We build padmount distribution transformers and need a high-voltage bushing well: the insulated socket that carries one conductor through the front plate of an oil-filled tank.
A rubber loadbreak insert is screwed into the well on site, and a cable elbow is pushed onto the insert.

1. Volume: 200,000 a year.
2. Rating: 35 kV class, 21.1 kV to earth, 60 Hz, 200 A continuous, 10 kA for 0.17 s. Withstand 50 kV for one minute and 150 kV impulse. Loss at 200 A: 1.5 W at most.
3. Insert side, to IEEE 386: socket 43.8 mm at the mouth, narrowing 2.5° a side, 73 mm deep; central post 24.5 mm across; metal contact seat 52.7 mm inside the mouth, with a 3/8-16 UNC-2A male thread standing 14 mm from it.
4. Tank side: enters a 65 mm hole in 5 mm plate from outside. Our clamp has a 72.1 mm bore and sits on three 3/8-16 studs on a 111 to 120 mm circle. It must go on with the socket still covered.
5. Gasket: flat nitrile ring, 64 x 76 x 5.5 mm, squeezed 20 to 35% whatever the fitter's torque.
6. Winding lead: lug between two 3/8-16 nuts, on at least 22 mm of thread.
7. Room: 40 mm outside the gasket face, cover included; 95 mm inside. Mass 300 g at most.
8. Loads: insert fitted at 13.6 N m, overtightened to 23 N m; elbow pull 900 N. Fitters grease the insert's rubber, and some grease reaches the thread.
9. No leak with oil at 105 °C and 1 bar, in an outdoor cabinet down to −40 °C.
10. At least 50 mm between bare live metal in the oil and the tank.
11. Outer faces on the air side: 5 kΩ or less to the clamp.
12. The socket ships covered. The cover stays on upside down and comes off by hand with 60 N or less.

The maker is an electrical components firm with moulding, metal forming, machining, casting, sheet work, coating and high-voltage testing, and the usual outside suppliers.

# The design

**What the interfaces leave open**

The socket, tank hole, clamp, gasket and both threads are given. What remains is where the tank plane falls along the socket, how the space between socket and hole is filled, and how metal and insulation are held together without leaking. The loads are a 900 N pull toward the mouth, 23 N m of torque and 1 bar of oil. The pressure is mild: on a cup of 25 mm radius and 3.2 mm wall it gives 0.1 x 25 / 3.2 = 0.8 MPa. The conductor's joints matter more.

**Where the tank plane falls**

Heights count from the socket's mouth. The conductor ends at 116.8 mm, after the 73 mm socket, its floor and the lead's thread. A flange right at the mouth, 13.7 mm thick, would leave 103 mm inside the tank, over the 95 mm limit, and no neck for a cover. A tank face at 45 mm would stand out too far.

I put the tank face at 32.7 mm and the clamp face at 19 mm. That gives 84.1 mm inside and, with a 1.5 mm cover floor, 34.2 mm outside. The neck is 67.2 to 67.9 mm across, so the 72.1 mm clamp passes. The flange is 92.5 mm at its widest. The studs leave about 101 mm between them at the smallest circle.

**A thin cup instead of a solid plug**

A solid shank filling the tank hole would be 11 to 13 mm thick round the socket. Cooling time rises with thickness squared, so it would cool at least twelve times as long as a 3.2 mm wall, and it would sink in the cone where the insert must seal. A bare 3.2 mm cup moulds well, but is only 47 mm across at the tank face and would wander in a 65 mm hole.

So the body is a 3.2 mm cup with 12 radial ribs. Their lands are about 63.2 mm across at the plate, which leaves 0.9 mm a side. The ribs are 0.9 mm thick at the top and 2.3 mm at their roots.

The space between cup and neck is cored from the oil side, down to 3.2 mm from the mouth. Oil fills these pockets, so no air is trapped between the live socket and the earthed neck. At the tank hole there are 3.2 mm of plastic and about 9 mm of oil behind the insert's rubber. The flange is cored from the clamp side with 12 pockets between 2 mm webs, which keeps 3.2 mm under the gasket seat.

**A gasket that cannot be overtightened**

The seat is 4 mm deep, inside a rim that lands on the tank. The squeeze is (5.5 − 4) / 5.5 = 27%, and more torque only loads the rim. A pilot ring of 63.5 mm centres the gasket. The 84 mm seat leaves room for the rubber to spread.

**One conductor, moulded in**

A replaceable stud screwed into a buried socket would let a broken thread be changed alone. It would also add a joint to the current path and another possible leak path. I choose one piece of copper from lead to insert. The price is that a broken stud means a new well, fitted after lowering the oil.

Only the insert's thread isn't copper. At 23 N m on a greased thread, the relief beside the contact seat sees 422 MPa, and hard copper yields at 340. So this thread is a pin of cold-worked stainless steel, which yields at about 600 MPa, screwed into a blind hole in the copper barrel and locked with compound. Its 14 mm of thread in the copper carry the 16.6 kN at 54 MPa of shear. The current enters at the copper seat round the pin, and the hole's closed end gives the oil no new way through. It is one more part to make and fit.

Copper is settled by the loss. The stud has about 19 µΩ from contact seat to lead when hot, so 200² x 19 µΩ = 0.8 W. Brass, with under a third of the conductivity, would lose about 2.7 W. The narrowest copper is the root of the lead's thread, 7.6 mm across and 45 mm². A 10 kA fault heats it by 2.2e-8 x 1.7e7 / ((45e-6)² x 3.45e6), about 54 K.

The buried barrel is 15 mm across:

- **Torque:** a knurl 13 mm long, not in the model yet, is to carry it. 23,000 / (2π x 7.5² x 13) = 5 MPa of shear in the plastic.
- **Pull:** an 18 mm ring carries it. 900 N over 78 mm² is 11.6 MPa.
- **Oil:** a sealing compound, bonded to copper and plastic over the 35 mm buried length, stops creep along the metal. An O-ring moulded over would get no squeeze.

The copper seat stands 0.3 mm proud of the plastic post, so the insert closes metal to metal. The relief lets its thread run up to the seat. A shallow recess, 11 mm across, sinks the rim of the pin's hole below the contact ring, which keeps 72 mm².

**Materials and processes at 200,000 a year**

*Body.* Cast epoxy insulates well, but at some 20 minutes in the mould it needs about 67,000 mould hours a year. Injection at about a minute a shot needs 3,300. The resin is PPS-GF40: it stands hot oil and takes up almost no water, whereas common nylon loses insulation when damp.

The mould opens along the axis and parts at the flange's lip, so walls have draft and the lip has none of the sealing faces on it. One gate sits on a lug beside the stud and feeds the thickest plastic first. The main knit line falls on the far side.

*Stud.* Turning it from 18 mm bar would take 146 g of copper for a 60 g part. It is cold headed from hard-drawn wire, with the lead's thread and the knurl rolled and the pin's hole drilled and tapped. That asks for steps that fall away from the middle, radii at the corners and a thread blank near pitch diameter.

*Pin.* Cut from cold-drawn stainless bar, with its threads and relief rolled. A plain point stands on the hole's floor and sets how far the thread stands out.

*Earthing.* A conductive coat on neck and flange touches the clamp. It costs no extra piece and follows the surface.

*Shipping cap.* LDPE, injection moulded, with an inner bead 0.7 mm tight on the neck's diameter. Stretched in place it is 71.5 mm over its grips, so the clamp passes with 0.6 mm to spare on the diameter. A gap in the bead lets the socket's air out.

**Bought parts and order of assembly**

The gasket is bought and packed loose. Clamp, nuts and insert belong to the transformer.

1. Degrease and etch the stud, coat its buried length and dry it.
2. Warm it to 150 °C, stand it in the mould on a core that fills the pin's hole, and mould the body round it.
3. Plasma treat, mask and spray the conductive coat, then stove it, which also cures the stud's seal.
4. Screw in the pin with locking compound, down to the hole's floor, and let it set.
5. Test for leaks, withstand voltage and corona.
6. Push on the cap.

**Check against the brief**

1. Volume: met by processes suited to 200,000 a year, with 3,300 mould hours out of 8,760; the one-minute shot is still to be proved.
2. Loss: the copper takes 0.8 W of the 1.5 W allowed, which leaves 18 µΩ for the contacts at seat and lead, to be measured. Fault: met by calculation, as 54 K above oil at 105 °C is 159 °C, and IEC 60076-5 allows copper windings in oil 250 °C. Temperature rise at 200 A, withstand and impulse: to be tested.
3. Insert interface: the sizes listed are met as drawn; the whole socket is to be checked against IEEE 386 and gauged on mouldings.
4. Tank hole: met, 0.9 mm a side. Clamp over the fitted cap: 0.6 mm on the diameter if the cap stretches evenly; to be tested.
5. Gasket: met, 27%; any ring from 5.0 to 6.1 mm thick stays within 20 to 35%.
6. Lead thread: met, 24.7 mm of full thread for the 22 mm asked.
7. Room and mass: met, 34.2 mm of 40 outside, 84.1 mm of 95 inside, about 250 g of 300.
8. Pull: met by calculation in sound plastic, 11.6 MPa at the ring and 3 x 900 x 5.8 / (2π x 13 x 3.2²) = 19 MPa of bending in the floor round the post, against roughly 100 for PPS-GF40 at 105 °C. The knit line is weaker and needs a hot pull test. Torque: the pin's strength is met by calculation at 13.6 and 23 N m, dry or greased. At 23 N m its relief sees √(194² + 3 x 124²) = 289 MPa dry (friction 0.2) and √(352² + 3 x 135²) = 422 MPa greased (friction 0.1), against about 600. Undoing an insert that was tightened dry to 23 N m turns the pin back with about 7 N m, or 4 MPa in the locking compound; that lock is to be proved on finished wells, hot and cold. Only friction at the clamp and the tank keeps the body from turning, which is to be tested.
9. Oil tightness, hot and cold: to be tested. It depends on the bonded coat.
10. Live metal to tank: met. From a lead nut's corner to the plate's inner edge is √(24.3² + 51.7²) = 57 mm, over the 50 required, before the lead's own lug is counted.
11. Earth resistance: to be tested.
12. Cap grip and pull-off force: to be tested.

Two moulding risks remain. The rib roots are 72% of the wall and could draw sinks in the socket near the mouth; if gauging finds any, the roots must be made thinner. The knit line is a weak place in the body and must be covered by the leak and voltage tests.

design.py (build123d, millimetres) builds the pieces and their assembly, and ends with product, the parts list, where each made piece names the folder of its shop programs. Its other words: bodies: what moves as one, the first standing still; joins: how the copies of a body hold; joints: a tree, each at 0 in the pose drawn; holds_by: the pair that keeps a setting, or hand, or load; lifted: off the floor for this move; flexible: thin and springy; stops: copies that meet at the end of a range; order: each copy with the way it comes from, and how far; show: about six seconds of the product at work; comes_out: pulls right out; part_of: the larger machine; yearly: how many are made in a year; spec: the ratings, loads, sizes and flows of such a product; tools: tool points with their payload.

FILE: design.py
"""200 A bushing well for a padmount transformer, as shipped: oil end up, standing on its cap."""
from math import hypot, radians, tan

from build123d import *


# Heights on body and stud count from the socket's mouth.
WALL = 3.2
DRAFT, RIB_DRAFT = 1, 0.5
EDGE_R, CORNER_R, ROOT_R = 0.4, 1, 1.5

# Socket: IEEE 386 200 A bushing well interface, for a loadbreak insert.
MOUTH_D, SOCKET_TAPER, SOCKET_DEPTH, TROUGH_R = 43.8, 2.5, 73, 2.8
DATUM_Z, POST_D, POST_TAPER = 52.7, 24.5, 2
POST_Z = DATUM_Z + 0.3

# Neck and flange: for the transformer's three-stud clamp with a 72.1 bore
NECK_D, NECK_R = 67.2, 3
FLANGE_D, CLAMP_Z, TANK_Z = 91, 19, 32.7
LIP_D, LIP_H, LIP_BLEND = 92.5, 2, 1
LIP_Z = TANK_Z - LIP_H
WEB_T, POCKET_LEDGE = 2, 0.1

# Seat for the tank's nitrile gasket, 64 x 76 x 5.5: the pilot centres it, the rim stops the squeeze at 27%
SEAT_D, SEAT_DEPTH = 84, 4
SEAT_Z = TANK_Z - SEAT_DEPTH

# Shank: for the padmount tank hole of 65
SHANK_D, PILOT_T = 63.5, 1.3
CUP_Z, CUP_R = SOCKET_DEPTH + WALL, TROUGH_R + WALL
BOSS_D, BOSS_Z = 24.5, 84
CONE_D, CONE_Z = 19.5, 87
PAD_D, PAD_Z = 15.5, 88
GATE_Y, GATE_LUG_W = 13, 5  # a lug behind the stud takes the gate and feeds the thickest wall

# Ribs: thin, so that they draw no sinks in the socket's cone
RIBS, RIB_T, RIB_TAPER, RIB_ROOT_R = 12, 0.9, 6.5, 0.5
LAND_D, LAND_Z, LAND_PROUD = 63.3, 38.5, 0.3
KNEE_Z, KNEE_R = 76.5, 10
STEP_D, STEP_Z, RIB_Z = 35.5, 82, 83.3

# Stud: full-hard copper, 3/8-16 UNC-2A for the winding lead's nuts; its pin has the same thread for the insert
THREAD_D, PITCH = 25.4 * 3 / 8, 25.4 / 16
BLANK_D = THREAD_D - 0.65 * PITCH
TIP_CHAMFER, RUN_OUT = 1.1, 1.6
OIL_TIP_Z = 116.8
COLLAR_D, COLLAR_Z = 10.5, 89.4
SOCKET_TIP_Z, CONTACT_R = 38.5, 0.2
RELIEF_D, RELIEF_W, RELIEF_R = 7.75, 1.9, 0.2  # rolled, over the thread's 7.6 root and under the insert's 7.8 bore
RECESS_D, RECESS_DEPTH, RECESS_TAPER = 11, 0.6, 15  # sinks the rim of the pin's hole below the contact face
BARREL_D, BARREL_Z = 15, 84
KNURL_Z0, KNURL_Z1 = 56, 69  # takes the torque of insert and nuts
ANCHOR_D, ANCHOR_Z0, ANCHOR_Z1 = 18, 72, 76  # takes push and pull
THREADS = [(SOCKET_TIP_Z, DATUM_Z - RELIEF_W), (OIL_TIP_Z, COLLAR_Z + RUN_OUT)]  # the pin's and the stud's

# Pin: cold-worked stainless steel, as copper would yield under an overtightened, greased insert
HOLE_D, HOLE_Z = 9.6, 69  # tapped 3/8-16 in the barrel, drawn plain
DRILL_D, DRILL_Z = 8, 72
POINT_D, POINT_Z = 7, 68  # stands on the hole's floor, clear of the tap's run-out

# Shipping cap: stretched on the neck it is 71.5 over its grips, so the clamp passes over it; drawn unstretched
CAP_D, CAP_H, CAP_TAPER = 69.8, 13, 1.5
GRIPS, GRIP_R, GRIP_PROUD = 4, 4, 0.4
CAP_TURN = -4
CAP_FLOOR, CAP_WALL, CAP_PULL = 1.5, 1, 30
BEAD_Z, BEAD_W, BEAD_LAND, BEAD_TIGHT, VENT_W = 9.5, 4, 1, 0.35, 3


def lean(height, angle=DRAFT):
    """How far a face at this angle to the axis moves over a height."""
    return height * tan(radians(angle))


def socket_r(z):
    return MOUTH_D / 2 - lean(z, SOCKET_TAPER)


def neck_r(z):
    return NECK_D / 2 + lean(z)


def skirt_r(z):
    return CAP_D / 2 + lean(z, CAP_TAPER)


def outline(*corners):
    """A half section through corners (r, z), or (r, z, radius) where they are rounded."""
    with BuildSketch(mode=Mode.PRIVATE) as section:
        with BuildLine():
            Polyline([corner[:2] for corner in corners], close=True)
        make_face()
        for r, z, radius in (corner for corner in corners if len(corner) == 3):
            fillet(section.vertices().sort_by_distance((r, z, 0))[0], radius)
    return section.sketch


def shank_rib():
    """One rib: rooted in the neck, with a raised land for the tank hole, a taper, a knee and a step up to the boss."""
    land_r = LAND_D / 2 - lean(LAND_Z - TANK_Z)
    taper_r, taper_z = land_r - LAND_PROUD, LAND_Z + 2 * LAND_PROUD
    step_r = STEP_D / 2 + EDGE_R
    with BuildPart() as rib:
        with BuildSketch(Plane.XZ):
            add(outline((BARREL_D / 2, WALL / 2), (LAND_D / 2, WALL / 2), (LAND_D / 2, SEAT_Z), (land_r, LAND_Z),
                        (taper_r, taper_z), (taper_r - lean(KNEE_Z - taper_z, RIB_TAPER), KNEE_Z, KNEE_R),
                        (step_r, STEP_Z), (STEP_D / 2, RIB_Z), (BARREL_D / 2, RIB_Z)))
        extrude(amount=WALL, both=True)
        with BuildSketch(Plane.YZ):
            Trapezoid(RIB_T + 2 * lean(RIB_Z, RIB_DRAFT), PAD_Z, 90 - RIB_DRAFT, align=(Align.CENTER, Align.MIN))
        extrude(amount=SHANK_D, mode=Mode.INTERSECT)
        flanks = rib.faces().sort_by(SortBy.AREA)[-2:]
        fillet([e for e in flanks.edges() if e.center().X > step_r and e.center().Z > WALL], EDGE_R)
    return rib.part


def flange_pocket():
    """The room between two webs on the clamp side of the flange."""
    with BuildPart() as pocket:
        with BuildSketch(Plane.XY.offset(CLAMP_Z)) as mouth:
            Circle(SEAT_D / 2)
            Circle(neck_r(CLAMP_Z) + POCKET_LEDGE, mode=Mode.SUBTRACT)
            split(bisect_by=Plane.ZX.offset(WEB_T / 2))
            split(bisect_by=Plane.XZ.rotated((0, 0, 360 / RIBS)).offset(WEB_T / 2))
            fillet(mouth.vertices(), ROOT_R)
        extrude(amount=SEAT_Z - WALL - CLAMP_Z, taper=DRAFT)
        fillet(pocket.faces().sort_by(Axis.Z)[-1].edges(), CORNER_R)
    return pocket.part


def stud_middle():
    """The length of the stud that the body is moulded round and bonded to: barrel, anchor and collar."""
    barrel_r, anchor_r, collar_r = BARREL_D / 2, ANCHOR_D / 2, COLLAR_D / 2
    with BuildPart() as middle:
        with BuildSketch(Plane.XZ):
            add(outline((0, DATUM_Z), (barrel_r, DATUM_Z, CONTACT_R),
                        (barrel_r, ANCHOR_Z0, EDGE_R), (anchor_r, ANCHOR_Z0, CORNER_R),
                        (anchor_r, ANCHOR_Z1, CORNER_R), (barrel_r, ANCHOR_Z1, EDGE_R), (barrel_r, BARREL_Z, CORNER_R),
                        (collar_r, BARREL_Z, CORNER_R), (collar_r, COLLAR_Z, EDGE_R), (0, COLLAR_Z)))
        revolve(axis=Axis.Z)
    return middle.part


def make_body():
    rib, pocket, stud_room = shank_rib(), flange_pocket(), stud_middle()
    pilot_r = SHANK_D / 2 - PILOT_T
    with BuildPart() as body:
        with BuildSketch(Plane.XZ):
            add(outline(
                # neck, flange and lip
                (0, 0), (neck_r(0), 0, NECK_R), (neck_r(CLAMP_Z), CLAMP_Z),
                (FLANGE_D / 2 - lean(LIP_Z - CLAMP_Z), CLAMP_Z, CORNER_R), (FLANGE_D / 2, LIP_Z - LIP_BLEND),
                (LIP_D / 2, LIP_Z), (LIP_D / 2 - lean(LIP_H), TANK_Z, EDGE_R),
                # gasket seat and pilot
                (SEAT_D / 2, TANK_Z, EDGE_R), (SEAT_D / 2 - lean(SEAT_DEPTH), SEAT_Z, ROOT_R),
                (SHANK_D / 2 + lean(SEAT_DEPTH), SEAT_Z, EDGE_R), (SHANK_D / 2, TANK_Z), (pilot_r, TANK_Z),
                # oil pockets, down into the neck
                (pilot_r - lean(TANK_Z - WALL), WALL, ROOT_R), (socket_r(WALL) + WALL, WALL, ROOT_R),
                # cup, boss and pad
                (socket_r(CUP_Z) + WALL, CUP_Z, CUP_R), (BOSS_D / 2 + lean(BOSS_Z - CUP_Z), CUP_Z, ROOT_R),
                (BOSS_D / 2, BOSS_Z), (CONE_D / 2, CONE_Z, ROOT_R),
                (PAD_D / 2, CONE_Z), (PAD_D / 2, PAD_Z, EDGE_R), (0, PAD_Z)))
        revolve(axis=Axis.Z)
        with PolarLocations(0, RIBS):
            add(rib)
        # blend the ribs into the cup's outside
        cup = body.faces().filter_by(lambda f: abs(hypot(f.center().X, f.center().Y) - socket_r(f.center().Z) - WALL) < 0.01)
        fillet([e for e in cup.edges() if e.length > TANK_Z], RIB_ROOT_R)
        # gate lug
        with BuildSketch(Plane.XY.offset(PAD_Z)), Locations((0, GATE_Y / 2)):
            SlotCenterToCenter(GATE_Y, GATE_LUG_W, rotation=90)
        extrude(amount=CUP_Z - WALL / 2 - PAD_Z, taper=-DRAFT)
        with PolarLocations(0, RIBS, start_angle=180 / RIBS):
            add(pocket, mode=Mode.SUBTRACT)
        # socket, with its lead-in and the trough round the post
        with BuildSketch(Plane.XZ):
            add(outline((0, 0), (socket_r(0) + EDGE_R, 0), (socket_r(EDGE_R), EDGE_R),
                        (socket_r(SOCKET_DEPTH), SOCKET_DEPTH, TROUGH_R),
                        (POST_D / 2 + lean(SOCKET_DEPTH - POST_Z, POST_TAPER), SOCKET_DEPTH, TROUGH_R),
                        (POST_D / 2, POST_Z, CORNER_R), (0, POST_Z)))
        revolve(axis=Axis.Z, mode=Mode.SUBTRACT)
        add(stud_room, mode=Mode.SUBTRACT)
    return body.part


def make_stud():
    middle = stud_middle()
    crest_r, blank_r, tip_r = THREAD_D / 2, BLANK_D / 2, THREAD_D / 2 - TIP_CHAMFER
    _, (_, oil_end) = THREADS
    recess_z = DATUM_Z + RECESS_DEPTH
    with BuildPart() as stud:
        add(middle)
        # recess in the contact face, and the pin's blind hole
        with BuildSketch(Plane.XZ):
            add(outline((0, DATUM_Z), (RECESS_D / 2, DATUM_Z),
                        (RECESS_D / 2 - lean(RECESS_DEPTH, RECESS_TAPER), recess_z, EDGE_R), (HOLE_D / 2, recess_z),
                        (HOLE_D / 2, HOLE_Z), (DRILL_D / 2, HOLE_Z), (DRILL_D / 2, DRILL_Z), (0, DRILL_Z)))
        revolve(axis=Axis.Z, mode=Mode.SUBTRACT)
        with BuildSketch(Plane.XZ):
            # the lead's thread and its run-out; the lug is clamped between two nuts
            add(outline((0, COLLAR_Z), (blank_r, COLLAR_Z), (blank_r, oil_end), (crest_r, oil_end),
                        (crest_r, OIL_TIP_Z - TIP_CHAMFER), (tip_r, OIL_TIP_Z), (0, OIL_TIP_Z)))
        revolve(axis=Axis.Z)
        rings = stud.edges().filter_by(lambda e: e.is_closed)
        fillet(rings.sort_by_distance((0, blank_r, COLLAR_Z))[0], EDGE_R)
    return stud.part


def make_pin():
    """The insert's thread and its relief; the other end is screwed and locked into the stud."""
    crest_r, tip_r = THREAD_D / 2, THREAD_D / 2 - TIP_CHAMFER
    (_, socket_end), _ = THREADS
    recess_z = DATUM_Z + RECESS_DEPTH
    with BuildPart() as pin:
        with BuildSketch(Plane.XZ):
            add(outline((0, SOCKET_TIP_Z), (tip_r, SOCKET_TIP_Z), (crest_r, SOCKET_TIP_Z + TIP_CHAMFER), (crest_r, socket_end),
                        (RELIEF_D / 2, socket_end, RELIEF_R), (RELIEF_D / 2, recess_z, RELIEF_R), (crest_r, recess_z),
                        (crest_r, POINT_Z), (POINT_D / 2, POINT_Z, EDGE_R), (POINT_D / 2, DRILL_Z), (0, DRILL_Z)))
        revolve(axis=Axis.Z)
    return pin.part


def make_shipping_cap():
    def inside(z):
        return skirt_r(z) - CAP_WALL, z

    crest_r = neck_r(BEAD_Z - CAP_FLOOR) - BEAD_TIGHT
    # the bead grips the neck, and a gap in it lets the socket's air out
    with BuildPart() as bead:
        with BuildSketch(Plane.XZ):
            add(outline(inside(BEAD_Z - BEAD_W / 2), inside(BEAD_Z + BEAD_W / 2),
                        (crest_r, BEAD_Z + BEAD_LAND / 2), (crest_r, BEAD_Z - BEAD_LAND / 2)))
        revolve(axis=Axis.Z)
        with PolarLocations(crest_r, 1, start_angle=180 / GRIPS):
            Box(BEAD_W, VENT_W, 2 * CAP_H, mode=Mode.SUBTRACT)
    with BuildPart() as cap:
        with BuildSketch(Plane.XZ):
            add(outline((0, 0), (skirt_r(0), 0, CORNER_R), (skirt_r(CAP_H), CAP_H), (0, CAP_H)))
        revolve(axis=Axis.Z)
        # low grip ribs that fade into the skirt
        with PolarLocations(CAP_D / 2 + GRIP_PROUD - GRIP_R, GRIPS, start_angle=180 / GRIPS):
            Cone(GRIP_R, GRIP_R + lean(CAP_H, RIB_DRAFT), CAP_H, align=(Align.CENTER, Align.CENTER, Align.MIN))
        # hollow
        with BuildSketch(Plane.XZ):
            add(outline((0, CAP_FLOOR), (*inside(CAP_FLOOR), EDGE_R), inside(CAP_H), (0, CAP_H)))
        revolve(axis=Axis.Z, mode=Mode.SUBTRACT)
        add(bead)
    return cap.part


if __name__ == "__main__":
    assembly = Compound(children=[
        Location((0, 0, CAP_FLOOR)) * make_body(),  # Body-1
        Location((0, 0, CAP_FLOOR)) * make_stud(),  # Stud-1
        Location((0, 0, CAP_FLOOR)) * make_pin(),  # Pin-1
        Location((0, 0, 0), (0, 0, CAP_TURN)) * make_shipping_cap(),  # Shipping cap-1
    ])

product = {
    "name": "200 A bushing well",
    "yearly": 200000,
    # clamp, nuts and insert belong to the transformer; the gasket, packed loose with the well, is left out
    "part_of": "padmount transformer",
    "pieces": {
        # neck and flange carry a matt conductive coat that the clamp earths
        "Body": {"folder": "body", "material": "PPS-GF40", "finish": "black plastic"},
        # the stud's oil seal is a coat of sealing compound on its buried length, bonded to copper and body
        "Stud": {"folder": "stud", "material": "copper ETP", "finish": "copper", "threads": [
            {"male": True, "d": THREAD_D, "pitch": PITCH, "from": [0, 0, tip], "to": [0, 0, end]} for tip, end in THREADS[1:]]},
        "Pin": {"folder": "pin", "material": "stainless steel 304", "finish": "steel", "threads": [
            {"male": True, "d": THREAD_D, "pitch": PITCH, "from": [0, 0, tip], "to": [0, 0, end]} for tip, end in THREADS[:1]]},
        "Shipping cap": {"folder": "shipping_cap", "material": "LDPE", "finish": "#dc4420 plastic", "flexible": True},
    },
    "bodies": {"well": ["Body-1", "Stud-1", "Pin-1"], "cap": ["Shipping cap-1"]},
    "joins": [["Body-1", "Stud-1", "overmould"], ["Pin-1", "Stud-1", "glue"]],  # the pin is screwed in with locking compound
    "joints": [{"name": "uncap", "type": "slide", "on": "well", "moves": "cap", "at": [0, 0, 0], "axis": [0, 0, -1],
                "range": [0, CAP_PULL], "comes_out": True, "lifted": True, "holds_by": ["Shipping cap-1", "Body-1"]}],
    "stops": [{"joint": "uncap", "at": 0, "between": ["Shipping cap-1", "Body-1"]}],
    "order": [
        {"put": ["Stud-1"]},
        {"put": ["Body-1"], "from": [0, 0, -1], "travel": 60},  # not slid on, but moulded in place round the stud
        {"put": ["Pin-1"], "from": [0, 0, -1], "travel": DRILL_Z},
        {"put": ["Shipping cap-1"], "from": [0, 0, -1], "travel": CAP_PULL},
    ],
    "show": [{"move": {"uncap": CAP_PULL}, "seconds": 3}, {"move": {"uncap": 0}, "seconds": 3}],
    "spec": {
        "mates": [["Body-1", "bushing well", [0, 0, CAP_FLOOR + SEAT_Z], [0, 0, 1]], ["Stud-1", "3/8-16"], ["Pin-1", "3/8-16"]],
        "swap": {"pull": [0, 0, -1], "grip": "Body-1", "release": "the tank's clamp nuts", "live": False, "tools": True},
        "volts": 21100, "amps": 200, "hz": 60, "ka": 10, "bil_kv": 150, "watts_lost": 0.8, "cooling": "ONAN",
        "size": [LIP_D, LIP_D, CAP_FLOOR + OIL_TIP_Z], "grams": 250,
        "loads": [{"in": "Body-1", "bar": 1},  # the oil presses on the ribbed side, from outside the socket
                  {"on": "Pin-1", "newtons": 900, "way": [0, 0, -1], "at": [0, 0, CAP_FLOOR + SOCKET_TIP_Z]}],  # an elbow's pull
    },
}
